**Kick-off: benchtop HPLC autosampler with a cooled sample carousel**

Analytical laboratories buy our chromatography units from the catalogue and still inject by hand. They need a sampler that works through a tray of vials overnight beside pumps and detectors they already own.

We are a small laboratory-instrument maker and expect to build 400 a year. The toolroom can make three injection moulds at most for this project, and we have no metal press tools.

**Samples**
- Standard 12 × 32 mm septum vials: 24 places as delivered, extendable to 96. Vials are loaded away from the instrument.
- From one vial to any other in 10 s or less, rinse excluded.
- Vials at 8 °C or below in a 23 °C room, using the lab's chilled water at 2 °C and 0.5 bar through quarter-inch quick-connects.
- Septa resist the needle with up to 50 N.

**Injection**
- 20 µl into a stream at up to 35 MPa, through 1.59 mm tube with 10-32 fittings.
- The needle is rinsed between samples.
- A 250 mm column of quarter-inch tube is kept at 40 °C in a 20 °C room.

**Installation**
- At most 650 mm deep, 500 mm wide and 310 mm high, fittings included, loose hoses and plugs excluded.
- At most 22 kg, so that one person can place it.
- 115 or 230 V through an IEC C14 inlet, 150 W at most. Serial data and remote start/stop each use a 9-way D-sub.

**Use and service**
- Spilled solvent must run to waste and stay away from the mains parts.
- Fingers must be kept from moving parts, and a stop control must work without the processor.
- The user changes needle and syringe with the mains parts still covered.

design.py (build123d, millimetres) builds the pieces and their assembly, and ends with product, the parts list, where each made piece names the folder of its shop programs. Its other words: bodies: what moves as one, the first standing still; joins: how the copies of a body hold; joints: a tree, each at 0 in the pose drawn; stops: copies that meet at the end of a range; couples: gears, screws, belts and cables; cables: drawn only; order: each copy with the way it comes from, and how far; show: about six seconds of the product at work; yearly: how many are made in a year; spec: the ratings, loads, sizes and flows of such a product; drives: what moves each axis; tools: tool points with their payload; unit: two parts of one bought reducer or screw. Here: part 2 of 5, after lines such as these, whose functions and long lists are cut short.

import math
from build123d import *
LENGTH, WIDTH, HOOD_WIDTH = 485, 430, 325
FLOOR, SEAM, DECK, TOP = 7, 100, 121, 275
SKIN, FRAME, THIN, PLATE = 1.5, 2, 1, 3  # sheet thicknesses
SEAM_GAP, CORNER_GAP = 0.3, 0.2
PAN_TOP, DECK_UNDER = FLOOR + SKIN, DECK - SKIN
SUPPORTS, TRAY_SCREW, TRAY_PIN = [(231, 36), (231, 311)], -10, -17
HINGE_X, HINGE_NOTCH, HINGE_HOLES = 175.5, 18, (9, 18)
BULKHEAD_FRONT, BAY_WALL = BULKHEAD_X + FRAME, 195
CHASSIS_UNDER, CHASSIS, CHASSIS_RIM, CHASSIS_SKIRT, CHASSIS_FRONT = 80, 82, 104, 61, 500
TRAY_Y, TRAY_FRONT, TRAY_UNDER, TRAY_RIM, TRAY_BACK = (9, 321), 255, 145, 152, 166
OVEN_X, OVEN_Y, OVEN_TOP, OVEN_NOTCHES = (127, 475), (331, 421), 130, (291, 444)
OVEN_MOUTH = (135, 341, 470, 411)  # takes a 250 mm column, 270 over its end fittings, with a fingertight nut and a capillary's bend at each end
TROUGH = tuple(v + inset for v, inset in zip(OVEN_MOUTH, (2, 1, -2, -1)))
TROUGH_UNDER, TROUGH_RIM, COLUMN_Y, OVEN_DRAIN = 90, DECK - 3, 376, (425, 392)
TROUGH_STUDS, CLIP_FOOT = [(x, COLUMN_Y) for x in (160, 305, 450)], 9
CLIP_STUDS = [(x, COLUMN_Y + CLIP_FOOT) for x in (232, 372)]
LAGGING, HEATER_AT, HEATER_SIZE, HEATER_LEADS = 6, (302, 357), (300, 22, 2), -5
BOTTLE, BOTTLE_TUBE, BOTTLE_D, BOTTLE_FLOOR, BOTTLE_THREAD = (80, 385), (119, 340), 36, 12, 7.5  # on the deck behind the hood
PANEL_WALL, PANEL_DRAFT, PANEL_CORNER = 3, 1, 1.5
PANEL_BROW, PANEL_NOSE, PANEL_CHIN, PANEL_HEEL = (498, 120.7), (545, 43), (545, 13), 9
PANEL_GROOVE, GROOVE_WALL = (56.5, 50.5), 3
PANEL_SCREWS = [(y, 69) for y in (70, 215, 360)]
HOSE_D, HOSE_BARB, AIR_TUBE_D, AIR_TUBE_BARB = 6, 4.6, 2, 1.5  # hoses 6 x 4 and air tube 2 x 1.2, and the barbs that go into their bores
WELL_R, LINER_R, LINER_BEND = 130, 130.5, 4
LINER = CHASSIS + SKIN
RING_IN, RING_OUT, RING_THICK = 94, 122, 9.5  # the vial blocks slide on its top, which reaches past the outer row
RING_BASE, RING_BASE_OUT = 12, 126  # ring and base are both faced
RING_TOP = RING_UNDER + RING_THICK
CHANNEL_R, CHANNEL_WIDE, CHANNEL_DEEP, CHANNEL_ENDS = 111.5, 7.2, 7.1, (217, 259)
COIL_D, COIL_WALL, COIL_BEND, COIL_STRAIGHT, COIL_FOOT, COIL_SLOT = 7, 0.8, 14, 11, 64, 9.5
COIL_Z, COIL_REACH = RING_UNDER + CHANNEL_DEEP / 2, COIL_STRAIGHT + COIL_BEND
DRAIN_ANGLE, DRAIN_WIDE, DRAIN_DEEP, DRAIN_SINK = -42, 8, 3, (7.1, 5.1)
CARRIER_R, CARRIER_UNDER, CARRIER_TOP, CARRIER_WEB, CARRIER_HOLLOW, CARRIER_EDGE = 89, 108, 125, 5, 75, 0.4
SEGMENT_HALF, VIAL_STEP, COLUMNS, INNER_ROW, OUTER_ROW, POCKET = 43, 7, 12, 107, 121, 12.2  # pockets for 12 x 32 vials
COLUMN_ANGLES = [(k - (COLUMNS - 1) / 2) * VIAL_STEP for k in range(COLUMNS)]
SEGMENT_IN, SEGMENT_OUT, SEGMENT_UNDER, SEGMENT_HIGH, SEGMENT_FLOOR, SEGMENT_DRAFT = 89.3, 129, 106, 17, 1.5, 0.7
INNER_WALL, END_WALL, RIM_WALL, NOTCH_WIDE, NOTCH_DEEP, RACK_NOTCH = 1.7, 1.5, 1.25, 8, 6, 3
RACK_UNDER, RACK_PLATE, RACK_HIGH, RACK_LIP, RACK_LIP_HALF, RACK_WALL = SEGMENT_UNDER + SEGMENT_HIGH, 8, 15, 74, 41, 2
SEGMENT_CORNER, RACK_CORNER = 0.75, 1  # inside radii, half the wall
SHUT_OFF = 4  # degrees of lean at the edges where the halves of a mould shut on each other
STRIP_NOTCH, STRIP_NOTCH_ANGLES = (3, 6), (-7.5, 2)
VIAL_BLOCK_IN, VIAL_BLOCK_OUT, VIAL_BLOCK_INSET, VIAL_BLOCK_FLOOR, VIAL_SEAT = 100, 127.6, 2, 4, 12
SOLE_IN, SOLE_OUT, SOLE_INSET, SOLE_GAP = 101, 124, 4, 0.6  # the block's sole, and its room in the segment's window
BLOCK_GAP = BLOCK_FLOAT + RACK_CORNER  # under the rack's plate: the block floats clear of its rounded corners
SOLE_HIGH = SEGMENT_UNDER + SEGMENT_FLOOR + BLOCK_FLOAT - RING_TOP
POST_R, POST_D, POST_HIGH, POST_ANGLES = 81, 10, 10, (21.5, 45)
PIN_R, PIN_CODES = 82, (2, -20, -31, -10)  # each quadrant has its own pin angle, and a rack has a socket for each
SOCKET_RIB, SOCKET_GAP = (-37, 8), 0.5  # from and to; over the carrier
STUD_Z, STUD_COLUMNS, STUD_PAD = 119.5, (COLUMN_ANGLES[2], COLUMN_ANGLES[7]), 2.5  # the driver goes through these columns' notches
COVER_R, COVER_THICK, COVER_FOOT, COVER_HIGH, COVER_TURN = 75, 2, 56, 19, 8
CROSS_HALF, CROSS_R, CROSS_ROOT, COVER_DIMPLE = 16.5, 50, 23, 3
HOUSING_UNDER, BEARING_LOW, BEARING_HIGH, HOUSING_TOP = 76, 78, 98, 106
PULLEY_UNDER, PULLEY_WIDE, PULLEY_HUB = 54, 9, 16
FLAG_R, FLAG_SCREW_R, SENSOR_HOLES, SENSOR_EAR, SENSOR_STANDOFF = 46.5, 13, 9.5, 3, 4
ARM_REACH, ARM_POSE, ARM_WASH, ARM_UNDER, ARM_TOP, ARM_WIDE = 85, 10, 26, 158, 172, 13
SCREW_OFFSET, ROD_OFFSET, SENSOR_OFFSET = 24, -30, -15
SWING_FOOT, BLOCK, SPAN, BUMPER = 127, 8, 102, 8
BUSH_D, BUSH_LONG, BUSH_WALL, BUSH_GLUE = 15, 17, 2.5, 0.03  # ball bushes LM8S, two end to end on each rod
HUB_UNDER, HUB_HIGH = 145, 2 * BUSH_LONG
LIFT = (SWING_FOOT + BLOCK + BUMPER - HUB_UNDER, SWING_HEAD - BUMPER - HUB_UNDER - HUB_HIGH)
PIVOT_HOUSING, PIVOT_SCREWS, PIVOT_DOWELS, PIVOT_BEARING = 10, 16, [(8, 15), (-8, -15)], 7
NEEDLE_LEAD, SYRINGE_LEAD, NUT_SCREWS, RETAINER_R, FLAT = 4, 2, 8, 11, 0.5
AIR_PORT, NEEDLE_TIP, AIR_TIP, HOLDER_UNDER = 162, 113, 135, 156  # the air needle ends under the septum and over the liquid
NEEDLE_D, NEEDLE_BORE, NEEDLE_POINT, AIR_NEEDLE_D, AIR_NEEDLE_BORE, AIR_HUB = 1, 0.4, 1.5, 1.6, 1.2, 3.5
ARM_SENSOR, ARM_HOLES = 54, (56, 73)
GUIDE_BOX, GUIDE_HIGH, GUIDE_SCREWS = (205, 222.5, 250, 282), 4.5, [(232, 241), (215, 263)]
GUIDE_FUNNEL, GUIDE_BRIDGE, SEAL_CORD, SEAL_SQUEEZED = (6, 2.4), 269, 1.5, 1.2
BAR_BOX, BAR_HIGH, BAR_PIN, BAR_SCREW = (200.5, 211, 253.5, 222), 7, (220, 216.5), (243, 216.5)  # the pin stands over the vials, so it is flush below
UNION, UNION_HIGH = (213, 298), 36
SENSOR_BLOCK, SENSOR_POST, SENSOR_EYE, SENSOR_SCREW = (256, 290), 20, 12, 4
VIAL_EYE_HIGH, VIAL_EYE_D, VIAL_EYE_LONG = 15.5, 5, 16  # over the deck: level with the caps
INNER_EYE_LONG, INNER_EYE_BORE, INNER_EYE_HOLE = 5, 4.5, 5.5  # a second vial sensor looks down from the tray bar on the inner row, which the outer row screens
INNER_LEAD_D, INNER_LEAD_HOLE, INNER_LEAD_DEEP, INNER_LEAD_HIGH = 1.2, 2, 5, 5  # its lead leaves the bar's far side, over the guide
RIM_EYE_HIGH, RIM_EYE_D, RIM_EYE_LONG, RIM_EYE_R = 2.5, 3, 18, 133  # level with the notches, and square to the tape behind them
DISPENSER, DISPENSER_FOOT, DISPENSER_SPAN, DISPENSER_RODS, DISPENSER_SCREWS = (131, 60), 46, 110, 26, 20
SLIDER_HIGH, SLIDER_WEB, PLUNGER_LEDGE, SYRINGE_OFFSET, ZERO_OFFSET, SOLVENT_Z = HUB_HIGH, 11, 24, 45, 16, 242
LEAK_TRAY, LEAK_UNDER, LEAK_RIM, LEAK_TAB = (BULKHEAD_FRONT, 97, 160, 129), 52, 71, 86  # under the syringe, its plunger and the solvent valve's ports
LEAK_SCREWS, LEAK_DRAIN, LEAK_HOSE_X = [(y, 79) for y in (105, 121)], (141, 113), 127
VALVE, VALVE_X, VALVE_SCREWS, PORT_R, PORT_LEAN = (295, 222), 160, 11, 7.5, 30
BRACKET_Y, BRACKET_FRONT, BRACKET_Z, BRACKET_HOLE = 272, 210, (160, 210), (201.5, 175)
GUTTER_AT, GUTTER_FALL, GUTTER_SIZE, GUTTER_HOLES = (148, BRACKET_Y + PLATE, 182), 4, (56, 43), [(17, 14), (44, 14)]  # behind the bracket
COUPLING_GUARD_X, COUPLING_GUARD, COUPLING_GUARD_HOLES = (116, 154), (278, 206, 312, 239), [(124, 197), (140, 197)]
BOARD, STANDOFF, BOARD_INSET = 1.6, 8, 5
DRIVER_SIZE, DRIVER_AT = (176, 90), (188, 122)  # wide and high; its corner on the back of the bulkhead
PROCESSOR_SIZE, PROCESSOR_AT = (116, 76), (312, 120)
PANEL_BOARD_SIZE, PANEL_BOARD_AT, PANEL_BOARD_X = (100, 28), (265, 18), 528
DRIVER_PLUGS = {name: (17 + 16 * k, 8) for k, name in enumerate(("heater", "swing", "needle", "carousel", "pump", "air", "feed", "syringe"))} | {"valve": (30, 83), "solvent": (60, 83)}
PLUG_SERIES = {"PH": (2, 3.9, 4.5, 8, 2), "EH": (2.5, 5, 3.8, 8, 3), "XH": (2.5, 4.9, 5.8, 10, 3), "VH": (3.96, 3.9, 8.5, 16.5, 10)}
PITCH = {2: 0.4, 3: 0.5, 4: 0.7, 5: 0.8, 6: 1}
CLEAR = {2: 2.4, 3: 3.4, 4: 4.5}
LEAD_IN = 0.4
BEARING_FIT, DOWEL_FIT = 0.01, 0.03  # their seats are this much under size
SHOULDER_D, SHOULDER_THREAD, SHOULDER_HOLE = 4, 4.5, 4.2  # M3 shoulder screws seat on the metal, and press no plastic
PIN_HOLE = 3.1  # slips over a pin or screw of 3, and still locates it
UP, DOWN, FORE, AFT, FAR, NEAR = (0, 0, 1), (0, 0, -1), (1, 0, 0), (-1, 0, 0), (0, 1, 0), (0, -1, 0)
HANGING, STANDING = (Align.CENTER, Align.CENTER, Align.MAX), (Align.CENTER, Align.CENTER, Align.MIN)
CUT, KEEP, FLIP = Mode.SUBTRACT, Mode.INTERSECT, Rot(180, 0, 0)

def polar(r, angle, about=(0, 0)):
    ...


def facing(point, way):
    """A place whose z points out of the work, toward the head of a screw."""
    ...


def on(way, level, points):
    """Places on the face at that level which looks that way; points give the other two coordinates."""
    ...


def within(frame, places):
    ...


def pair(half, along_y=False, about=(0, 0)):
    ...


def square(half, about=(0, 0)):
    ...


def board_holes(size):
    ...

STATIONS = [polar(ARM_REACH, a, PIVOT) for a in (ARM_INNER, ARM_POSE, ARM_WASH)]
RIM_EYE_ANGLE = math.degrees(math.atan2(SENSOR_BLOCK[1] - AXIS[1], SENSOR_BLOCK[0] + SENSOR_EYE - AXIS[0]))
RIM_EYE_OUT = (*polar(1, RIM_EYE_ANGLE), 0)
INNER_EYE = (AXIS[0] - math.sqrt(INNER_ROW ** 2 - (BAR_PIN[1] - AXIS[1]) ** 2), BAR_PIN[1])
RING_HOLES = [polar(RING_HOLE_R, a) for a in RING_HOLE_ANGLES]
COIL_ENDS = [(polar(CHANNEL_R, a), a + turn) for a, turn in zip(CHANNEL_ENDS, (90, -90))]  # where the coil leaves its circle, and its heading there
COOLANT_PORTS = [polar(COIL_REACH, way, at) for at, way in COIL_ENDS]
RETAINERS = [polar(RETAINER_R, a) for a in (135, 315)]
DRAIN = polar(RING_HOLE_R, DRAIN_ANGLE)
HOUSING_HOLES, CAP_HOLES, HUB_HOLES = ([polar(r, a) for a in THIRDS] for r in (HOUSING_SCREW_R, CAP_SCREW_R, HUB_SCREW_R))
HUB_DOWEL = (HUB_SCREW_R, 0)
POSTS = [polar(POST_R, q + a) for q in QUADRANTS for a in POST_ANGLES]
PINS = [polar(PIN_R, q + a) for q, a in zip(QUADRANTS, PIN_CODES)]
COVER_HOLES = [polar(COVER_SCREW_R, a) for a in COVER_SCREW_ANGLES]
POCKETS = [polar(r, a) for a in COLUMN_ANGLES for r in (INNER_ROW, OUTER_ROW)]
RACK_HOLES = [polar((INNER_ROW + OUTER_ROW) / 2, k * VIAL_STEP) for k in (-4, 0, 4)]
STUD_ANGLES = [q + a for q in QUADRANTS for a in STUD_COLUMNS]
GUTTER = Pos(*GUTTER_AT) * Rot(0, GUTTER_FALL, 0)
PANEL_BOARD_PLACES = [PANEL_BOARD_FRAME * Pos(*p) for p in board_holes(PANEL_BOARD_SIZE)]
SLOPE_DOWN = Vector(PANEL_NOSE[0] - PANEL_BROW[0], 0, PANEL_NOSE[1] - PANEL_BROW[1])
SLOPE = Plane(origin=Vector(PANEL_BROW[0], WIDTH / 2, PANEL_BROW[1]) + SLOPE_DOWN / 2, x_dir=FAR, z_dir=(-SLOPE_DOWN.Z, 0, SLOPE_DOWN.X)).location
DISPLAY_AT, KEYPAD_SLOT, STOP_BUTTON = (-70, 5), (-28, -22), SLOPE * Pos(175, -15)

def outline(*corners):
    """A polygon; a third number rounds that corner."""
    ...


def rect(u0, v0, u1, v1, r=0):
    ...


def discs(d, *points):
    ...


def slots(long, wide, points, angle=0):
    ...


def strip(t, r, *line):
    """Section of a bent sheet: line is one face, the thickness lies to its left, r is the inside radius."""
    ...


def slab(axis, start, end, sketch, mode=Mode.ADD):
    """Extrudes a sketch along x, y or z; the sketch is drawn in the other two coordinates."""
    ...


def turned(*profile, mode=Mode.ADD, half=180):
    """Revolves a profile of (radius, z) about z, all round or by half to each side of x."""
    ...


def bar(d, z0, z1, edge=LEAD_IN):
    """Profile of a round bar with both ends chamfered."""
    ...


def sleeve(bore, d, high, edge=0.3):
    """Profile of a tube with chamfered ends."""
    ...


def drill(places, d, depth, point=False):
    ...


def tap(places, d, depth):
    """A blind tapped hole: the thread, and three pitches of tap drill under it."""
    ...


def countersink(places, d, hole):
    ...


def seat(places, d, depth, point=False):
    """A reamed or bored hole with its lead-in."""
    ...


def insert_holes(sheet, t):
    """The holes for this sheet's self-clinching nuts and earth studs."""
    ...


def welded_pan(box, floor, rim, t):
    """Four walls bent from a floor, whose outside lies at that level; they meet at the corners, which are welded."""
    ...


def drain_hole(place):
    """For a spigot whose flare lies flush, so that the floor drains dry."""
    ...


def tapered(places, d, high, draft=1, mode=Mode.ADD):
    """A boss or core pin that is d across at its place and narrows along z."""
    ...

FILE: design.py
def make_tray_support():
    high = TRAY_UNDER - DECK
    with BuildPart() as p:
        slab("z", 0, high, rect(-22, -5, 8, 5, 1))
        drill(on(UP, high, [(0, 0)]), 7.5, 4.5)
        drill(on(UP, high, [(0, 0)]), CLEAR[4], high)
        tap(on(UP, high, [(TRAY_SCREW, 0)]), 3, 8)
        drill(on(UP, high, [(TRAY_PIN, 0)]), PIN_HOLE, 6, point=True)
    return p.part


def make_tray_bar():
    x0, y0, x1, y1 = BAR_BOX
    with BuildPart() as p:
        slab("z", 0, BAR_HIGH, rect(0, 0, x1 - x0, y1 - y0, 1))
        for (x, y), d in ((BAR_PIN, PIN_HOLE), (BAR_SCREW, 3)):
            drill(on(UP, BAR_HIGH, [(x - x0, y - y0)]), d, BAR_HIGH)
        drill(on(NEAR, 0, [(24, BAR_HIGH / 2)]), 3, 3, point=True)
        drill(on(DOWN, 0, [(INNER_EYE[0] - x0, INNER_EYE[1] - y0)]), VIAL_EYE_D + 0.1, INNER_EYE_BORE, point=True)  # for the inner vial sensor and its lead
        drill(on(FAR, y1 - y0, [(INNER_EYE[0] - x0, INNER_LEAD_HIGH)]), INNER_LEAD_HOLE, INNER_LEAD_DEEP, point=True)
    return p.part


def make_hinge_block():
    with BuildPart() as p:
        slab("z", -4.5, 0, rect(-4.5, -3.7, 4.5, HINGE_HOLES[1] + 4.5, 1))
        slab("z", 0, SKIN, rect(-2.7, -3.7, 2.7, 3.7))
        drill(on(UP, 0, [(0, y) for y in HINGE_HOLES]), 3, 4.5)
        drill(on(NEAR, -3.7, [(0, -1.5)]), 2, 7, point=True)  # for the pin of the dust lid
    return p.part


def make_oven_cover():
    (x0, x1), (y0, y1) = OVEN_X, OVEN_Y
    with BuildPart() as p:
        welded_pan((x0, y0, x1, y1), OVEN_TOP, DECK, THIN)
        slab("y", y0, y0 + THIN, slots(10, 5, [(x, DECK) for x in OVEN_NOTCHES], 90), CUT)
    return p.part


def make_oven_pad():  # plugs the mouth of the oven and locates the cover; the column's capillaries go down through its notches
    x0, y0, x1, y1 = (v + inset for v, inset in zip(OVEN_MOUTH, (0.5, 0.5, -0.5, -0.5)))
    notches = [(x + u, y0 + v, 3) for x in OVEN_NOTCHES for u, v in ((-5, 0), (-5, 10), (5, 10), (5, 0))]
    with BuildPart() as p:
        slab("z", 0, OVEN_TOP - THIN - DECK_UNDER, outline((x0, y0, 3), *notches, (x1, y0, 3), (x1, y1, 3), (x0, y1, 3)))
    return p.part


def make_oven_trough():  # a tight pan with a drain; its studs are flush, and the heater is on its dry underside
    floor = TROUGH_UNDER + SKIN
    with BuildPart() as p:
        welded_pan(TROUGH, TROUGH_UNDER, TROUGH_RIM, SKIN)
        drill(on(UP, floor, TROUGH_STUDS), 4, SKIN)
        drill(on(UP, floor, CLIP_STUDS), 3, SKIN)
        drain_hole(Pos(*OVEN_DRAIN, floor))
    return p.part


LAGGED = tuple(v + way * LAGGING for v, way in zip(TROUGH, (-1, -1, 1, 1)))


def make_oven_bed():  # foam between heater and chassis, notched for the heater's leads
    (x0, y0, x1, y1), y = LAGGED, HEATER_AT[1] + HEATER_LEADS
    notch = [(x0 + u, y + v, 3) for u, v in ((0, 8), (35, 8), (35, -8), (0, -8))]
    with BuildPart() as p:
        slab("z", 0, LAGGING, outline((x0, y0, 4), (x1, y0, 4), (x1, y1, 4), (x0, y1, 4), *notch))
        drill(on(UP, LAGGING, TROUGH_STUDS), 10.5, LAGGING)
        drill(on(UP, LAGGING, [OVEN_DRAIN]), 8, LAGGING)
    return p.part


BOTTLE_CUP_R, BOTTLE_CUP_HIGH, BOTTLE_SEAT = 20.5, 34, BOTTLE_D / 2 + 0.3
BOTTLE_CUP_INSIDE = [(BOTTLE_SEAT + 1, BOTTLE_CUP_HIGH), (BOTTLE_SEAT, BOTTLE_CUP_HIGH - 2), (BOTTLE_SEAT, BOTTLE_FLOOR)]


def make_bottle_cup():  # keeps the wash bottle upright and catches its drips; it screws on a stud, so neither cup nor deck has an open hole
    with BuildPart() as p:
        turned((0, 0), (BOTTLE_CUP_R, 0), (BOTTLE_CUP_R, BOTTLE_CUP_HIGH), *BOTTLE_CUP_INSIDE, (0, BOTTLE_FLOOR))
        tap(on(DOWN, 0, [(0, 0)]), 4, BOTTLE_THREAD)
    return p.part


def panel_body(wall):
    """The front panel's outer form, or with a wall the room inside it."""
    lean = 60 * math.tan(math.radians(PANEL_DRAFT))
    with BuildPart() as p:
        with BuildSketch() as side:
            add(outline((LENGTH - 12.7, DECK + 0.3), PANEL_BROW, PANEL_NOSE, PANEL_CHIN, (LENGTH - 15, PANEL_HEEL - 1)))
            if wall:
                offset(amount=-wall)
            for corner, r in ((PANEL_BROW, 4), (PANEL_NOSE, 5), (PANEL_CHIN, 4)):
                fillet(side.vertices().sort_by_distance((*corner, 0))[0], 2 if wall else r)
        slab("y", 0, WIDTH, side.sketch)
        slab("z", 0, DECK + 1, outline((LENGTH, wall), (LENGTH + 63, wall + lean), (LENGTH + 63, WIDTH - wall - lean), (LENGTH, WIDTH - wall)), KEEP)
        if wall:  # the end walls blend into the shell
            fillet([edge for end in (0, -1) for edge in p.faces().sort_by(Axis.Y)[end].edges() if edge.center().X > LENGTH + 1], PANEL_CORNER)
        else:  # a groove runs across, under the keypad
            (xa, za), (xb, zb) = ((PANEL_BROW[0] + (z - PANEL_BROW[1]) * SLOPE_DOWN.X / SLOPE_DOWN.Z, z) for z in PANEL_GROOVE)
            slab("y", 0, WIDTH, outline((xa, za), (xa + 0.1, za - GROOVE_WALL), (xb, zb), (xb + 2, za)), CUT)
    return p.part


def panel_openings():
    """The display's window and the slot for the keypad's tail, drafted along x."""
    with BuildPart() as p:
        for (u, v), wide, high in ((DISPLAY_AT, 66, 14), (KEYPAD_SLOT, 24, 3)):
            middle = (SLOPE * Pos(u, v, 0)).position
            extrude(rect(-wide / 2, -high / 2, wide / 2, high / 2, 1).moved(Plane.YZ.shift_origin((0, middle.Y, middle.Z)).offset(middle.X - 12).location), 22, dir=FORE, taper=1)
    return p.part


def panel_moulding():
    with BuildPart() as bosses:
        for place, d, hole in [(q, 8.4, 3.4) for q in on(FORE, CHASSIS_FRONT, PANEL_SCREWS)] + [(q * FLIP, 5.8, 2.4) for q in PANEL_BOARD_PLACES]:
            tapered([place], d, 36, -0.5)
            tapered([place], hole, 36, 0.5, CUT)
    with BuildPart() as room:
        add(panel_body(PANEL_WALL))
        add(bosses.part, mode=CUT)
    with BuildPart() as p:
        add(panel_body(0))
        add(room.part, mode=CUT)
        add(panel_openings(), mode=CUT)
    return p.part


STOP_HOLE = 12.2


def make_front_panel():
    with BuildPart() as p:
        add(panel_moulding())
        drill([STOP_BUTTON], STOP_HOLE, PANEL_WALL)
    return p.part


# ---------------------------------------------------------------- carousel
LINER_HIGH, LINER_CENTRE = DECK_UNDER - 0.5 - CHASSIS, 36.2
LINER_HOLES = [(HOUSING_HOLES + RING_HOLES, CLEAR[4]), (COOLANT_PORTS, 9)]


def make_well_liner():  # all holes but the flush drain lie under the ring base or the spindle housing, which are bedded in sealant
    with BuildPart() as p:
        section = strip(SKIN, LINER_BEND, (LINER_CENTRE / 2, 0), (LINER_R + SKIN, 0), (LINER_R + SKIN, LINER_HIGH))
        revolve(section.moved(Plane.XZ.location), Axis.Z)
        for points, d in LINER_HOLES:
            drill(on(UP, SKIN, points), d, SKIN)
        drain_hole(Pos(*DRAIN, SKIN))
    return p.part


def ring(high, outer=RING_OUT):
    turned((RING_IN, 0), (outer, 0), (outer, high), (RING_IN, high))


def make_cooling_ring():
    gap = CHANNEL_ENDS[1] - CHANNEL_ENDS[0]
    with BuildPart() as p:
        ring(RING_THICK)
        with BuildSketch() as channel:  # for the coil
            SlotArc(Edge.make_circle(CHANNEL_R, start_angle=CHANNEL_ENDS[1], end_angle=CHANNEL_ENDS[1] + 360 - gap), CHANNEL_WIDE)
        slab("z", 0, CHANNEL_DEEP, channel.sketch, CUT)
        for at, way in COIL_ENDS:
            slab("z", 0, CHANNEL_DEEP, slots(COIL_REACH + CHANNEL_WIDE, CHANNEL_WIDE, [polar(COIL_REACH / 2, way, at)], way), CUT)
        drill(on(UP, RING_THICK, RING_HOLES), 4, RING_THICK)
        countersink(on(UP, RING_THICK, RING_HOLES), 4.6, 4)  # no burr stands in the blocks' way
    return p.part


def make_coolant_coil():  # one tube from hose to hose, so the well holds no joint
    with BuildPart() as p:
        with BuildLine() as path:
            for (at, way), port in zip(COIL_ENDS, COOLANT_PORTS):
                FilletPolyline((*port, COIL_FOOT), (*port, COIL_Z), (*at, COIL_Z), radius=COIL_BEND)
            ThreePointArc(*[(*polar(CHANNEL_R, a), COIL_Z) for a in (CHANNEL_ENDS[0], sum(CHANNEL_ENDS) / 2 - 180, CHANNEL_ENDS[1])])
        with BuildSketch(Plane.XY.offset(COIL_FOOT)):
            with Locations(COOLANT_PORTS[0]):
                Circle(COIL_D / 2)
                Circle(COIL_D / 2 - COIL_WALL, mode=CUT)
        sweep(path=path.wire())
    return p.part


def make_ring_base():  # holds the coil in its channel and insulates the ring from the liner
    with BuildPart() as p:
        ring(RING_BASE, RING_BASE_OUT)
        drill(on(UP, RING_BASE, RING_HOLES), CLEAR[4], RING_BASE)
        for at, way in COIL_ENDS:
            slab("z", 0, RING_BASE, slots(COIL_BEND + COIL_SLOT, COIL_SLOT, [polar(COIL_REACH - COIL_BEND / 2, way, at)], way), CUT)
        slab("z", 0, DRAIN_DEEP, rect(RING_IN - 5, -DRAIN_WIDE / 2, RING_BASE_OUT + 5, DRAIN_WIDE / 2).rotate(Axis.Z, DRAIN_ANGLE), CUT)
    return p.part


HOUSING_HIGH, HOUSING_FLANGE = HOUSING_TOP - HOUSING_UNDER, (LINER - HOUSING_UNDER, LINER + 5 - HOUSING_UNDER)
HOUSING_OUTSIDE = [(17.5, 0), (18, 0.5), (18, HOUSING_FLANGE[0]), (31, HOUSING_FLANGE[0]), (31, HOUSING_FLANGE[1]), (20.5, HOUSING_FLANGE[1]), (20.5, HOUSING_HIGH - 0.5), (20, HOUSING_HIGH)]
HOUSING_SEAT = (28 - BEARING_FIT) / 2
HOUSING_INSIDE = [(14.5, HOUSING_HIGH), (HOUSING_SEAT, HOUSING_HIGH - 0.5), (HOUSING_SEAT, BEARING_LOW - HOUSING_UNDER), (12, BEARING_LOW - HOUSING_UNDER), (12, 0)]


def make_spindle_housing():  # one bore for both 6001 bearings
    with BuildPart() as p:
        turned(*HOUSING_OUTSIDE, *HOUSING_INSIDE)
        drill(on(UP, HOUSING_FLANGE[1], HOUSING_HOLES), CLEAR[4], 5)
        tap(on(UP, HOUSING_HIGH, CAP_HOLES), 3, 8)
    return p.part


def make_bearing_cap():
    with BuildPart() as p:
        turned((12.2, 0), (21.5, 0), (21.5, SKIN), (12.2, SKIN))
        drill(on(UP, SKIN, CAP_HOLES), CLEAR[3], SKIN)
    return p.part


SPINDLE_UNDER = PULLEY_UNDER + 0.5
JOURNAL, SHOULDER, SPINDLE_FACE = (z - SPINDLE_UNDER for z in (BEARING_LOW + 0.5, HOUSING_TOP, CARRIER_TOP - CARRIER_WEB))
SPINDLE_LOW = [(3.5, 0), (3.99, 0.5), (3.99, JOURNAL), (5.5, JOURNAL), (6, JOURNAL + 0.5), (6, SHOULDER), (8, SHOULDER), (8, SPINDLE_FACE - 7), (18, SPINDLE_FACE - 7), (18, SPINDLE_FACE)]
SPINDLE_PILOT = [(5.98, SPINDLE_FACE), (5.98, SPINDLE_FACE + 3.5), (5.5, SPINDLE_FACE + 4)]
SPINDLE_THREAD, SPINDLE_FLAT = 10, 4 - FLAT


def make_spindle():
    with BuildPart() as p:
        turned((0, 0), *SPINDLE_LOW, *SPINDLE_PILOT, (0, SPINDLE_PILOT[-1][1]))
        slab("z", 0, JOURNAL, rect(-4, -5, 4, -SPINDLE_FLAT), CUT)  # the flat clocks the pulley with its home flag, and the dowel the carrier
        seat(on(UP, SPINDLE_FACE, [HUB_DOWEL]), 3 - DOWEL_FIT, 7)
        drill(on(UP, SPINDLE_FACE, HUB_HOLES), 4, 7)
        tap(on(DOWN, 0, [(0, 0)]), 4, SPINDLE_THREAD)
    return p.part


SPINDLE_SPACER = (12.1, 16, BEARING_HIGH - BEARING_LOW - 8)
LOWER_SPACER = (8.1, 11.5, SWING_FOOT - CHASSIS - PIVOT_BEARING)


def make_spindle_spacer():
    with BuildPart() as p:
        turned(*sleeve(*SPINDLE_SPACER))
    return p.part


def rim_r(z):
    """The carrier's rim is turned to the draft of the segments' pads, so that these hang level."""
    return CARRIER_R + (z - STUD_Z) * math.tan(math.radians(SEGMENT_DRAFT))


CARRIER_HIGH, CARRIER_BORE = CARRIER_TOP - CARRIER_UNDER, 12
CARRIER_RIM = [(rim_r(CARRIER_UNDER + z) - back, z) for z, back in ((0, CARRIER_EDGE), (CARRIER_EDGE, 0), (CARRIER_HIGH - CARRIER_EDGE, 0), (CARRIER_HIGH, CARRIER_EDGE))]
CARRIER_INSIDE = [(CARRIER_HOLLOW + CARRIER_EDGE, 0), (CARRIER_HOLLOW, CARRIER_EDGE), (CARRIER_HOLLOW, CARRIER_HIGH - CARRIER_WEB)]


def make_carrier():
    top, web, pilot = CARRIER_HIGH, CARRIER_HIGH - CARRIER_WEB, CARRIER_BORE / 2
    with BuildPart() as p:
        turned(*CARRIER_RIM, (pilot, top), (pilot, web + LEAD_IN), (pilot + LEAD_IN, web), *CARRIER_INSIDE[::-1])
        drill(on(UP, top, HUB_HOLES), CLEAR[4], CARRIER_WEB)
        seat(on(DOWN, web, [HUB_DOWEL]), 3 + DOWEL_FIT, CARRIER_WEB)
        drill(on(UP, top, COVER_HOLES), 3, CARRIER_WEB)
        seat(on(UP, top, POSTS), 5, top)
        seat(on(UP, top, PINS), 3 - DOWEL_FIT, top)
        tap([q * Pos(0, 0, 0.1) for q in stud_places(STUD_Z - CARRIER_UNDER)], 3, 7)
    return p.part


def stud_places(z):
    return [facing((*polar(CARRIER_R, a), z), (*polar(1, a), 0)) for a in STUD_ANGLES]


KNURL_R, KNURL_LONG = 2.53, 7  # the posts' knurled pins, for holes of 5
POST_PROFILE = [(0, -KNURL_LONG), (2.2, -KNURL_LONG), (KNURL_R, 0.6 - KNURL_LONG), (KNURL_R, 0), (POST_D / 2, 0), (POST_D / 2, POST_HIGH - 0.5), (POST_D / 2 - 0.5, POST_HIGH), (0, POST_HIGH)]


def make_post():
    with BuildPart() as p:
        turned(*POST_PROFILE)
    return p.part


def cover_dome(inset):
    """A shallow cone with a flat-topped cross on it; with an inset, the same less that wall."""
    high, base, blend = COVER_HIGH - inset, COVER_THICK - inset, 3 - inset
    half = CROSS_HALF - inset
    with BuildPart() as arm:
        slab("x", -COVER_R, COVER_R, outline((-half - 2.5, base), (half + 2.5, base), (half, high), (-half, high)))
        turned((0, base), (COVER_FOOT - 0.7 * inset, base), (CROSS_R - 0.7 * inset, high), (0, high), mode=KEEP)
        fillet(arm.edges().group_by(Axis.Z)[1], blend + 1)
        fillet(arm.edges().group_by(Axis.Z)[-1], blend)
    with BuildPart() as p:
        turned((0, base), (COVER_FOOT - 3 - 0.24 * inset, base), (CROSS_ROOT - 2 - 0.24 * inset, high - 0.3), (0, high - 0.3))
        with Locations(Rot(0, 0, COVER_TURN), Rot(0, 0, COVER_TURN + 90)):
            add(arm.part)
    return p.part


def make_centre_cover():
    with BuildPart() as p:
        Cylinder(COVER_R, COVER_THICK, align=STANDING)
        add(cover_dome(0))
        add(cover_dome(COVER_THICK), mode=CUT)
        drill(on(UP, COVER_THICK, COVER_HOLES), SHOULDER_HOLE, COVER_THICK)
        drill(on(UP, COVER_HIGH, [(0, 0)]), COVER_DIMPLE, 0.3, point=True)
    return p.part

def sector(inner, outer, z0, z1, half, inset=0.0, lean=1.0, mode=Mode.ADD, corner=0):
    """Part of a ring whose four walls lean in toward z1; inset moves both end walls inward, and corner rounds all edges but those at z0."""
    side = abs(z1 - z0) * math.tan(math.radians(lean))
    with BuildPart() as wedge:
        for z, back in ((z0, inset), (z1, inset + side)):
            tip = back / math.sin(math.radians(half))
            with BuildSketch(Plane.XY.offset(z)):
                Polygon((tip, 0), polar(200, -half, (tip, 0)), polar(200, half, (tip, 0)), align=None)
        loft(ruled=True)
        turned((inner, z0), (outer, z0), (outer - side, z1), (inner + side, z1), mode=KEEP, half=half + 5)
        if corner:
            fillet(wedge.edges().filter_by(lambda edge: abs(edge.center().Z - z0) > corner), corner)
    add(wedge.part, mode=mode)


SEGMENT_RIM, SEGMENT_END = SEGMENT_OUT + 0.3, SEGMENT_HALF + 0.3  # at the foot of the drafted wall


def stud_slots():
    """Slots for the screws that hold a segment on the carrier, and windows under their heads."""
    r, face = SHOULDER_D / 2 + 0.05, CARRIER_R + STUD_PAD
    top = STUD_Z - SEGMENT_UNDER + r
    half, lean = r * math.tan(math.radians(45 - SHUT_OFF / 2)), top * math.tan(math.radians(SHUT_OFF))  # the flanks touch the shoulder's circle
    with BuildPart() as slot:
        slab("x", CARRIER_R - 2, face + 2, outline((-half - lean, 0), (half + lean, 0), (half, top, r - 0.1), (-half, top, r - 0.1)))
        slab("y", -SHOULDER_D, SHOULDER_D, outline((CARRIER_R - 0.2 - lean, 0), (face + 0.2 + lean, 0), (face + 0.2, top), (CARRIER_R - 0.2, top)), KEEP)
        extrude(rect(face - 0.2, -3.7, face + 2.5, 3.7), SEGMENT_FLOOR + SEGMENT_CORNER, dir=UP, taper=SHUT_OFF)
    with BuildPart() as p:
        with Locations(*[Rot(0, 0, a) for a in STUD_COLUMNS]):
            add(slot.part)
    return p.part


def block_plan(inner, outer, inset):
    """Part of a ring with round corners, whose ends lie this far inside the segment's."""
    tip = (inset / math.sin(math.radians(SEGMENT_END)), 0)
    with BuildSketch() as s:
        Circle(outer)
        Circle(inner, mode=CUT)
        Polygon(tip, polar(200, -SEGMENT_END, tip), polar(200, SEGMENT_END, tip), align=None, mode=KEEP)
        fillet(s.vertices().filter_by(lambda v: abs(v.Y) > 1), 2)
    return s.sketch


def rim_notches(edge, sill, mode=CUT):
    half = NOTCH_WIDE / 2
    notch = outline((-half + 0.2, sill), (half - 0.2, sill), (half, edge), (-half, edge))
    for a in COLUMN_ANGLES:
        extrude(notch.moved(Rot(0, 0, a) * Plane.YZ.offset(SEGMENT_OUT - 3).location), 4, dir=(*polar(1, a), 0), mode=mode)


def make_segment():  # a frame that hangs on two shoulder screws; it carries only the rack's plate, and the rack lifts out of it with its vials
    foot = rim_r(SEGMENT_UNDER)
    with BuildPart() as p:
        sector(SEGMENT_IN, SEGMENT_RIM, 0, SEGMENT_HIGH, SEGMENT_END, lean=SEGMENT_DRAFT)
        sector(SEGMENT_IN + INNER_WALL, SEGMENT_RIM - RIM_WALL, SEGMENT_HIGH, SEGMENT_FLOOR, SEGMENT_END, END_WALL, SEGMENT_DRAFT, CUT, SEGMENT_CORNER)
        slab("z", 0, SEGMENT_FLOOR, block_plan(SOLE_IN - SOLE_GAP, SOLE_OUT + SOLE_GAP, SOLE_INSET - SOLE_GAP), CUT)  # window for the block's sole
        rim_notches(SEGMENT_HIGH, SEGMENT_HIGH - NOTCH_DEEP)
        for a in STUD_COLUMNS:  # pads between the screws' heads and the carrier's rim, as thick as the shoulders are long
            extrude(rect(foot, -4.5, 2 * CARRIER_R + STUD_PAD - foot, 4.5).rotate(Axis.Z, a), SEGMENT_HIGH, dir=UP, taper=SEGMENT_DRAFT)
        add(stud_slots(), mode=CUT)
    return p.part


RACK_STEP, RACK_RIM, RACK_POST = SEGMENT_IN + 0.2, SEGMENT_OUT + 0.2, polar(POST_R, POST_ANGLES[0])
VIAL_BLOCK_HIGH = RACK_UNDER + RACK_PLATE - RACK_WALL - BLOCK_GAP - RING_TOP


def rack_body():
    lean = RACK_HIGH * math.tan(math.radians(SHUT_OFF))
    with BuildPart() as p:
        sector(RACK_LIP - lean, INNER_ROW, 0, RACK_HIGH, RACK_LIP_HALF, -lean, SHUT_OFF)  # the step is open at its ends and under its lip
        turned((0, 0), (INNER_ROW, 0), (INNER_ROW, RACK_PLATE), (RACK_STEP + 2.85, RACK_PLATE, RACK_CORNER), (RACK_STEP + 2.7, RACK_HIGH), (0, RACK_HIGH), mode=KEEP)
        sector(RACK_STEP + 1, RACK_RIM, 0, RACK_PLATE, SEGMENT_END)
    return p.part


def make_rack():  # one moulding fits all four quadrants; it lies on the segment's rim, and post and pin locate it
    ceiling, rib_under, step, pins = RACK_HIGH - RACK_WALL, CARRIER_TOP + SOCKET_GAP - RACK_UNDER, RACK_STEP, [polar(PIN_R, a) for a in PIN_CODES]
    with BuildPart() as rib:  # ties the pins' sockets together
        sector(PIN_R - 1, PIN_R + 1, ceiling, rib_under, (SOCKET_RIB[1] - SOCKET_RIB[0]) / 2)
    with BuildPart() as p:
        add(rack_body())
        sector(step + 2.5, RACK_RIM - RIM_WALL, 0, RACK_PLATE - RACK_WALL, SEGMENT_END, END_WALL, mode=CUT, corner=RACK_CORNER)
        turned((0, 0), (step + 0.2, 0), (step, ceiling, RACK_CORNER), (0, ceiling), mode=CUT)
        rim_notches(0, RACK_NOTCH)
        add(rib.part.rotate(Axis.Z, sum(SOCKET_RIB) / 2))
        tapered(on(DOWN, ceiling, [RACK_POST]), 13.6, 6)  # sockets for the post and for the pin of each quadrant
        tapered(on(UP, ceiling - 6, [RACK_POST]), POST_D + 0.3, CARRIER_TOP + POST_HIGH - RACK_UNDER - ceiling + 6.5, mode=CUT)
        tapered(on(DOWN, ceiling, pins), 7, ceiling - rib_under)
        tapered(on(UP, rib_under, pins), 3.4, ceiling - rib_under, 0.5, CUT)
        countersink(on(DOWN, rib_under, pins), 5, 3)
        drill(on(UP, RACK_PLATE, POCKETS), POCKET, RACK_WALL + RACK_CORNER)
        drill(on(UP, RACK_PLATE, RACK_HOLES), SHOULDER_HOLE, RACK_WALL)
    return p.part


def make_vial_block():  # floats under the rack's plate; its PTFE-coated sole slides on the ring, which cools it and bears the vials and the needle's thrust
    high = VIAL_BLOCK_HIGH
    with BuildPart() as p:
        slab("z", 0, SOLE_HIGH, block_plan(SOLE_IN, SOLE_OUT, SOLE_INSET))
        slab("z", SOLE_HIGH, high, block_plan(VIAL_BLOCK_IN, VIAL_BLOCK_OUT, VIAL_BLOCK_INSET))
        drill(on(UP, high, POCKETS), VIAL_SEAT, high - VIAL_BLOCK_FLOOR)
        countersink(on(UP, high, POCKETS), VIAL_SEAT + 0.5, VIAL_SEAT)
        drill(on(UP, high, POCKETS), 4, high)  # lets condensate out
        tap(on(UP, high, RACK_HOLES), 3, 6)
    return p.part


def make_reflector():  # on the vial block, behind the notches that the rim sensor counts
    r, top = VIAL_BLOCK_OUT, RACK_NOTCH
    with BuildPart() as p:
        turned((r, top - 10), (r + 0.1, top - 10), (r + 0.1, top), (r, top), half=RACK_LIP_HALF)
    return p.part


def make_number_strip():
    inner, (deep, wide) = RACK_LIP + 1, STRIP_NOTCH
    with BuildPart() as p:
        turned((inner, 0), (CARRIER_R, 0), (CARRIER_R, 0.5), (inner, 0.5), half=RACK_LIP_HALF - 0.5)
        for a in STRIP_NOTCH_ANGLES:
            slab("z", 0, 0.5, rect(RACK_LIP, -wide / 2, inner + deep, wide / 2).rotate(Axis.Z, a), CUT)
    return p.part


def make_home_flag():
    with BuildPart() as p:
        slab("z", 0, THIN, discs(36))
        slab("y", -3, 3, strip(THIN, THIN, (10, 0), (FLAG_R + THIN / 2, 0), (FLAG_R + THIN / 2, 10)))
        drill(on(UP, THIN, [(0, 0)]), PULLEY_HUB + 0.3, THIN)
        drill(on(UP, THIN, pair(FLAG_SCREW_R, True)), PIN_HOLE, THIN)
    return p.part


RIM_BORE_BACK, RIM_BORE_LONG = 8, 16
RIM_BORE = polar(RIM_BORE_BACK, RIM_EYE_ANGLE, (SENSOR_EYE, 0))  # where the rim sensor's bore enters the block


def make_sensor_block():
    low, high = (polar(v, RIM_EYE_ANGLE - 90, RIM_BORE) for v in (-RIM_BORE[0] / RIM_EYE_OUT[1], 6.5))  # a facet square to that bore
    with BuildPart() as p:
        slab("z", 0, 19, outline((0, -6, 1), (25, -6, 1), (25, high[1], 1), (*high, 1), (*low, 1)))
        slab("z", 19, 26, rect(9.5, -6, 15, 6))
        drill(on(UP, 19, [(SENSOR_SCREW, 0)]), CLEAR[3], 19)
        seat(on(UP, 19, [(SENSOR_POST, 0)]), 5, 19)
        drill(on(NEAR, -6, [(SENSOR_EYE, VIAL_EYE_HIGH)]), VIAL_EYE_D + 0.1, VIAL_EYE_LONG)
        drill([facing((*RIM_BORE, RIM_EYE_HIGH), RIM_EYE_OUT)], RIM_EYE_D + 0.1, RIM_BORE_LONG)
    return p.part


# Its pin runs on through block and deck, and keeps the block from turning about its screw
SENSOR_POST_PROFILE = [(0, -22), (2, -22), (2.45, -21.5), (2.45, -KNURL_LONG), *POST_PROFILE[2:4], *bar(8.5, -0.5, 14, 0.5)[2:]]


def make_sensor_post():
    with BuildPart() as p:
        turned(*SENSOR_POST_PROFILE)
    return p.part


# ---------------------------------------------------------------- needle unit
RODS = [(0, 0), (ROD_OFFSET, 0)]
TAIL, BUSH_BOSS = ROD_OFFSET - 8, BUSH_D / 2 + BUSH_WALL


def make_pivot_housing():  # shuts a self-aligning bearing 108 in against the chassis or the bulkhead; the lower one is dowelled, and the rod floats in the upper
    with BuildPart() as p:
        slab("z", 0, PIVOT_HOUSING, rect(-13.5, -21, 13.5, 21, 6))
        seat(on(DOWN, 0, [(0, 0)]), 22 - BEARING_FIT, PIVOT_BEARING)
        drill(on(DOWN, 0, [(0, 0)]), 19, PIVOT_HOUSING)
        seat(on(DOWN, 0, PIVOT_DOWELS), 3 - DOWEL_FIT, PIVOT_HOUSING)
        drill(on(DOWN, 0, pair(PIVOT_SCREWS, True)), 4, PIVOT_HOUSING)
    return p.part


def make_lower_spacer():
    with BuildPart() as p:
        turned(*sleeve(*LOWER_SPACER))
    return p.part


def motor_face(about):
    """Pilot bore and screw holes of a NEMA 14 face."""
    seat(on(DOWN, 0, [about]), 22.05, BLOCK)
    drill(on(UP, BLOCK, square(13, about)), CLEAR[3], BLOCK)


def thrust_seat(about):
    """Seat of a 625 bearing: a shoulder above it, and two washers screwed on below."""
    seat(on(DOWN, 0, [about]), 16 - BEARING_FIT, 5)
    drill(on(DOWN, 0, [about]), 13, BLOCK)
    drill(within(Pos(*about), on(DOWN, 0, RETAINERS)), 3, BLOCK)


def nut_seat(about, top, depth):
    drill(on(UP, top, [about]), 10.5, depth)
    drill(on(UP, top, pair(NUT_SCREWS, True, about)), 3, depth)


def make_swing_foot():
    half = 17.5
    with BuildPart() as p:
        slab("z", 0, BLOCK, rect(TAIL, -half, SCREW_OFFSET + half, half, 4))
        seat(on(UP, BLOCK, RODS), 8, BLOCK)
        motor_face((SCREW_OFFSET, 0))
        drill(on(NEAR, -half, [(x, BLOCK / 2) for x, _ in RODS]), 4, half)
    return p.part


def make_swing_head():
    with BuildPart() as p:
        slab("z", 0, BLOCK, rect(TAIL, -13, SCREW_OFFSET + 11, 13, 6))
        seat(on(DOWN, 0, RODS), 8, BLOCK)
        thrust_seat((SCREW_OFFSET, 0))
        drill(on(DOWN, 0, pair(SENSOR_HOLES, True, (SENSOR_OFFSET, 0))), 3, BLOCK)
        drill(on(NEAR, -13, [(x, BLOCK / 2) for x, _ in RODS]), 4, 13)
    return p.part


def make_needle_arm():
    half, tip, neck, under, top = ARM_WIDE / 2, ARM_REACH + 8, SCREW_OFFSET + 13, ARM_UNDER - HUB_UNDER, ARM_TOP - HUB_UNDER
    tail, fork = ROD_OFFSET - BUSH_BOSS, -SENSOR_OFFSET - BUSH_BOSS
    with BuildPart() as p:
        slab("z", 0, HUB_HIGH, outline((tail, -13, 8), (neck - 4, -13, 4), (neck + 4, -half, 8), (tip, -half, 1), (tip, half, 1), (neck + 4, half, 8), (neck - 4, 13, 4), (tail, 13, 8)))
        slab("y", -13, 13, rect(BUSH_BOSS, 0, tip, under), CUT)
        slab("y", -13, 13, rect(BUSH_BOSS, top, tip, HUB_HIGH), CUT)
        slab("y", -13, 13, rect(SENSOR_OFFSET - fork, top, SENSOR_OFFSET + fork, HUB_HIGH), CUT)  # room for the fork of the top switch
        seat(on(UP, HUB_HIGH, RODS), BUSH_D + BUSH_GLUE, HUB_HIGH)
        nut_seat((SCREW_OFFSET, 0), top, top - under)
        seat(on(UP, top, [(SENSOR_OFFSET, 0)]), 3 - DOWEL_FIT, 8, point=True)
        seat(on(UP, top, [(ARM_REACH, 0)]), 8, top - under)
        drill(on(UP, top, [(x, 0) for x in ARM_HOLES]), 1.6, 2, point=True)
        drill(on(FORE, tip, [(0, HOLDER_SCREW - HUB_UNDER)]), 3, 8)
        drill(on(NEAR, -half, [(ARM_REACH, AIR_PORT - HUB_UNDER)]), 5, half)
        tap(on(NEAR, -half, pair(5, False, (ARM_SENSOR, top - 5))), 2, 8)
    return p.part


HOLDER_HIGH, HOLDER_THREAD, HOLDER_PORT, HOLDER_BORE = ARM_TOP - HOLDER_UNDER, 6, 9, 3 - PITCH[3]
HOLDER_SCREW, HOLDER_GROOVE = ARM_TOP - 4, (6.8, 3.2)  # the set screw's tip stands in the groove, and takes the thrust of piercing
HOLDER_PROFILE = [(0, 0), (3.5, 0), (3.98, 0.5), (3.98, HOLDER_HIGH), (5, HOLDER_HIGH), (5, HOLDER_HIGH + 1.6), (4.6, HOLDER_HIGH + 2), (0, HOLDER_HIGH + 2)]
PORT_FLOOR, NEEDLE_HUB = ARM_TOP + 2 - HOLDER_PORT, 1
SEAL_WASHER, NEEDLE_SEAL = 0.5, 0.42  # the washer under the hub, free and as the nut squeezes it
AIR_THREAD, AIR_INLET, AIR_INLET_DRILL = AIR_HUB + 0.5, 4.6, 5.4


def make_needle_holder():  # the air needle screws in from below, and the tube's nut clamps the sample needle from above; each is changed by itself
    top, (d, wide), z = HOLDER_HIGH + 2, HOLDER_GROOVE, HOLDER_SCREW - HOLDER_UNDER
    with BuildPart() as p:
        turned(*HOLDER_PROFILE)
        turned((d / 2, z - wide / 2), (5, z - wide / 2), (5, z + wide / 2), (d / 2, z + wide / 2), mode=CUT)
        drill(on(UP, top, [(0, 0)]), 5, HOLDER_THREAD)  # a flat-bottomed port for the sample tube's nut and ferrule
        drill(on(UP, top, [(0, 0)]), 5 - PITCH[5], HOLDER_PORT)
        drill(on(UP, top, [(0, 0)]), HOLDER_BORE, top)
        drill(on(DOWN, 0, [(0, 0)]), 3, AIR_THREAD)  # for the air needle's hub
        drill(on(NEAR, -4, [(0, AIR_PORT - HOLDER_UNDER)]), 3, AIR_INLET)  # air inlet
        drill(on(NEAR, -4, [(0, AIR_PORT - HOLDER_UNDER)]), HOLDER_BORE, AIR_INLET_DRILL, point=True)
    return p.part


GUIDE_STATIONS, GUIDE_HOLES = ([(x - GUIDE_BOX[0], y - GUIDE_BOX[1]) for x, y in points] for points in (STATIONS, GUIDE_SCREWS))


def make_needle_guide():
    x0, y0, x1, y1 = GUIDE_BOX
    with BuildPart() as p:
        slab("z", 0, GUIDE_HIGH, rect(0, 0, x1 - x0, y1 - y0, 5))
        slab("z", 0, 1.5, rect(0, GUIDE_BRIDGE - y0, x1 - x0, y1 - y0), CUT)  # the tray drains under this end
        drill(on(UP, GUIDE_HIGH, GUIDE_STATIONS), GUIDE_FUNNEL[1], GUIDE_HIGH)
        countersink(on(UP, GUIDE_HIGH, GUIDE_STATIONS), *GUIDE_FUNNEL)
        drill(on(DOWN, 0, GUIDE_STATIONS[:2]), 9, SEAL_SQUEEZED)  # O-rings keep what lies in the tray off the vials
        drill(on(UP, GUIDE_HIGH, GUIDE_HOLES), 5.6, GUIDE_HIGH)  # 0.7 each way round the standoffs, to set the guide to the needle
    return p.part


# The sample needle stands in a blind well. Solvent from its port rises all round it, past the depth of a full vial, and overflows to the drain.
# The air needle stays dry over the weir, and blows while the needle is rinsed
CUP_UNDER, CUP_R, CUP_BASIN, CUP_WELL, CUP_DRAIN, CUP_OUTLET, CUP_CROSS = 94, 8, 12.5, 3, 3, 2.5, 2.9
CUP_WEIR, CUP_FLOOR, CUP_LINK, CUP_DRAIN_R = AIR_TIP - 4 - CUP_UNDER, NEEDLE_TIP + LIFT[0] - 0.5 - CUP_UNDER, 12, 4.4
CUP_SHOULDER, CUP_NECK, CUP_FLAT = DECK - CUP_UNDER, TRAY_UNDER - SEAL_SQUEEZED - CUP_UNDER, CUP_R - 1
CUP_LOW = [(1.8, 0), (HOSE_BARB / 2, 2.5), (2, 2.5), (2, 8), (CUP_R - 0.5, 8), (CUP_R, 8.5), (CUP_R, CUP_SHOULDER), (10, CUP_SHOULDER), (10, CUP_NECK)]
CUP_SPIGOT = [(7.5, CUP_NECK), (7.5, CUP_NECK + 0.6), (7.2, CUP_NECK + 0.9)]


def make_wash_cup():  # shut in between deck and tray
    top = CUP_SPIGOT[-1][1]
    with BuildPart() as p:
        turned((0, 0), *CUP_LOW, *CUP_SPIGOT, (0, top))
        slab("z", 0, CUP_SHOULDER, rect(-CUP_R, -CUP_R, CUP_R, -CUP_FLAT), CUT)  # keys it in the deck
        drill(on(UP, top, [(0, 0)]), CUP_BASIN, top - CUP_WEIR)
        drill(on(UP, CUP_WEIR, [(0, 0)]), CUP_WELL, CUP_WEIR - CUP_FLOOR, point=True)
        drill(on(UP, CUP_WEIR, [(CUP_DRAIN_R, 0)]), CUP_DRAIN, CUP_WEIR - CUP_LINK + 1.5, point=True)
        drill(on(DOWN, 0, [(0, 0)]), CUP_OUTLET, CUP_LINK)
        drill(on(AFT, -CUP_R, [(0, CUP_LINK)]), CUP_CROSS, CUP_R + CUP_DRAIN_R)  # links drain and outlet under the well; a ball plugs its mouth
    return p.part


def make_union_bracket():
    high = UNION_HIGH
    with BuildPart() as p:
        slab("y", -5, 5, outline((-5, 0), (10, 0), (10, high - 5), (6, high), (-5, high), (-5, high - 6), (6, high - 6, 2.5), (6, 6, 2.5), (-5, 6)))
        drill(on(DOWN, 0, [(0, 0)]), 3, 6)
        drill(on(UP, high, [(0, 0)]), 5, 6)
        drill(on(NEAR, -5, [(5, high - 3)]), 2, 3, point=True)
    return p.part


def make_valve_bracket():
    y, (low, high), back = BRACKET_Y, BRACKET_Z, BULKHEAD_FRONT
    with BuildPart() as p:
        slab("z", low, 242, strip(PLATE, FRAME, (back + 10, y + PLATE), (back, y + PLATE), (back, y - 18)))
        slab("y", y, y + PLATE, outline((back + 6, low), (BRACKET_FRONT, low, 2), (BRACKET_FRONT, high, 2), (VALVE_X - 8, high), (VALVE_X - 8, 242), (back + 6, 242)))
        slab("z", high + 3, 242, strip(PLATE, FRAME, (VALVE_X - 10, y), (VALVE_X, y), (VALVE_X, VALVE[0] + 18)))
        insert_holes("Valve bracket", PLATE)
        drill(on(FORE, VALVE_X, [VALVE]), 9, PLATE)
        drill(on(FORE, VALVE_X, pair(VALVE_SCREWS, False, VALVE)), CLEAR[4], PLATE)
        drill(within(GUTTER, on(FAR, 0, GUTTER_HOLES)) + on(FAR, y + PLATE, COUPLING_GUARD_HOLES), 3, PLATE)
        drill(on(NEAR, y, [BRACKET_HOLE]), 2.5, PLATE)
    return p.part


# ---------------------------------------------------------------- dispenser
DISPENSER_BACK, DISPENSER_END, FLAG_LEDGE = BULKHEAD_FRONT - DISPENSER[0], DISPENSER_RODS + 10, 5


def dispenser_block(front):
    slab("z", 0, BLOCK, rect(DISPENSER_BACK, -DISPENSER_END, front, DISPENSER_END, 3))
    seat(on(UP, BLOCK, pair(DISPENSER_RODS, True)), 8, BLOCK)
    drill(on(NEAR, -DISPENSER_END, [(0, BLOCK / 2)]) + on(FAR, DISPENSER_END, [(0, BLOCK / 2)]), 4, 10)
    tap(on(AFT, DISPENSER_BACK, pair(DISPENSER_SCREWS, False, (0, BLOCK / 2))), 4, 9.5)


def make_dispenser_foot():
    with BuildPart() as p:
        dispenser_block(19)
        motor_face((0, 0))
    return p.part


def make_dispenser_head():
    with BuildPart() as p:
        dispenser_block(ZERO_OFFSET + 5)
        thrust_seat((0, 0))
        drill(on(DOWN, 0, pair(SENSOR_HOLES, True, (ZERO_OFFSET, 0))), 3, BLOCK)
    return p.part


def make_slider():
    top, web, ledge, front = SLIDER_HIGH, SLIDER_WEB, SLIDER_HIGH - FLAG_LEDGE, ZERO_OFFSET + 4
    inner, outer, end = DISPENSER_RODS - BUSH_BOSS, DISPENSER_RODS + BUSH_BOSS, SYRINGE_OFFSET + 6
    with BuildPart() as p:
        slab("z", 0, top, rect(-12, -outer, front, end, 4))
        slab("x", -12, front, rect(-inner, 0, inner, top - web), CUT)
        slab("x", -12, front, rect(outer, 0, end, PLUNGER_LEDGE - web), CUT)
        slab("x", -12, front, rect(outer, PLUNGER_LEDGE, end, top), CUT)
        slab("z", ledge, top, rect(11.5, -end, front, end), CUT)
        seat(on(UP, top, pair(DISPENSER_RODS, True)), BUSH_D + BUSH_GLUE, top)
        nut_seat((0, 0), top, web)
        seat(on(UP, ledge, [(ZERO_OFFSET, 0)]), 3 - DOWEL_FIT, web - FLAG_LEDGE)
        drill(on(UP, PLUNGER_LEDGE, [(0, SYRINGE_OFFSET)]), 4, web)  # the plunger finds the barrel's axis before it is clamped
    return p.part


def make_leak_tray():  # its corners are welded, and a hose of its own drains it through the far wall; its screws stand above the rim
    (x0, y0, _, y1), ear = LEAK_TRAY, SKIN + CORNER_GAP
    with BuildPart() as p:
        welded_pan(LEAK_TRAY, LEAK_UNDER, LEAK_RIM, SKIN)
        slab("x", x0, x0 + SKIN, outline((y0 + ear, LEAK_RIM), (y1 - ear, LEAK_RIM), (y1 - ear, LEAK_TAB, 2), (y0 + ear, LEAK_TAB, 2)))
        drill(on(AFT, x0, LEAK_SCREWS), CLEAR[3], SKIN)
        drain_hole(Pos(*LEAK_DRAIN, LEAK_UNDER + SKIN))
    return p.part


# ---------------------------------------------------------------- boards
def bare_board(size):
    slab("z", 0, BOARD, rect(0, 0, *size, 2))
    drill(on(UP, BOARD, board_holes(size)), 3.2, BOARD)


def make_driver_board():
    with BuildPart() as p:
        bare_board(DRIVER_SIZE)
        drill(on(UP, BOARD, pair(PLUG_SERIES["VH"][0] / 2, False, DRIVER_PLUGS["feed"])), 1.7, BOARD)  # for the feed plug's pins
    return p.part


def make_processor_board():
    with BuildPart() as p:
        bare_board(PROCESSOR_SIZE)
    return p.part


def make_panel_board():
    with BuildPart() as p:
        bare_board(PANEL_BOARD_SIZE)
    return p.part


# ---------------------------------------------------------------- bought: screws and small hardware
HEADS = {"ISO4762": {3: (5.5, 3), 4: (7, 4)}, "ISO7380": {3: (5.7, 1.65), 4: (7.6, 2.2)}, "ISO7045": {2: (4, 1.6), 3: (5.6, 2.4)},
         "TAPPING": {2.9: (5.5, 2.4), 4.2: (8.2, 3.2)}, "DIN965": {3: (5.6, 1.65), 4: (7.5, 2.2)}, "DIN653": {3: (12, 2.5)}, "SHOULDER": {3: (6, 1.8)}}
SOCKETS = {"ISO4762": 0.8, "ISO7380": 0.62, "ISO4026": 0.5, "SHOULDER": 0.67}  # across flats, by the thread's diameter
E_CLIP = 0.7


def screw_size(standard):
    kind, size = standard.split()
    return (kind, *map(float, size.lstrip("M").split("x")))
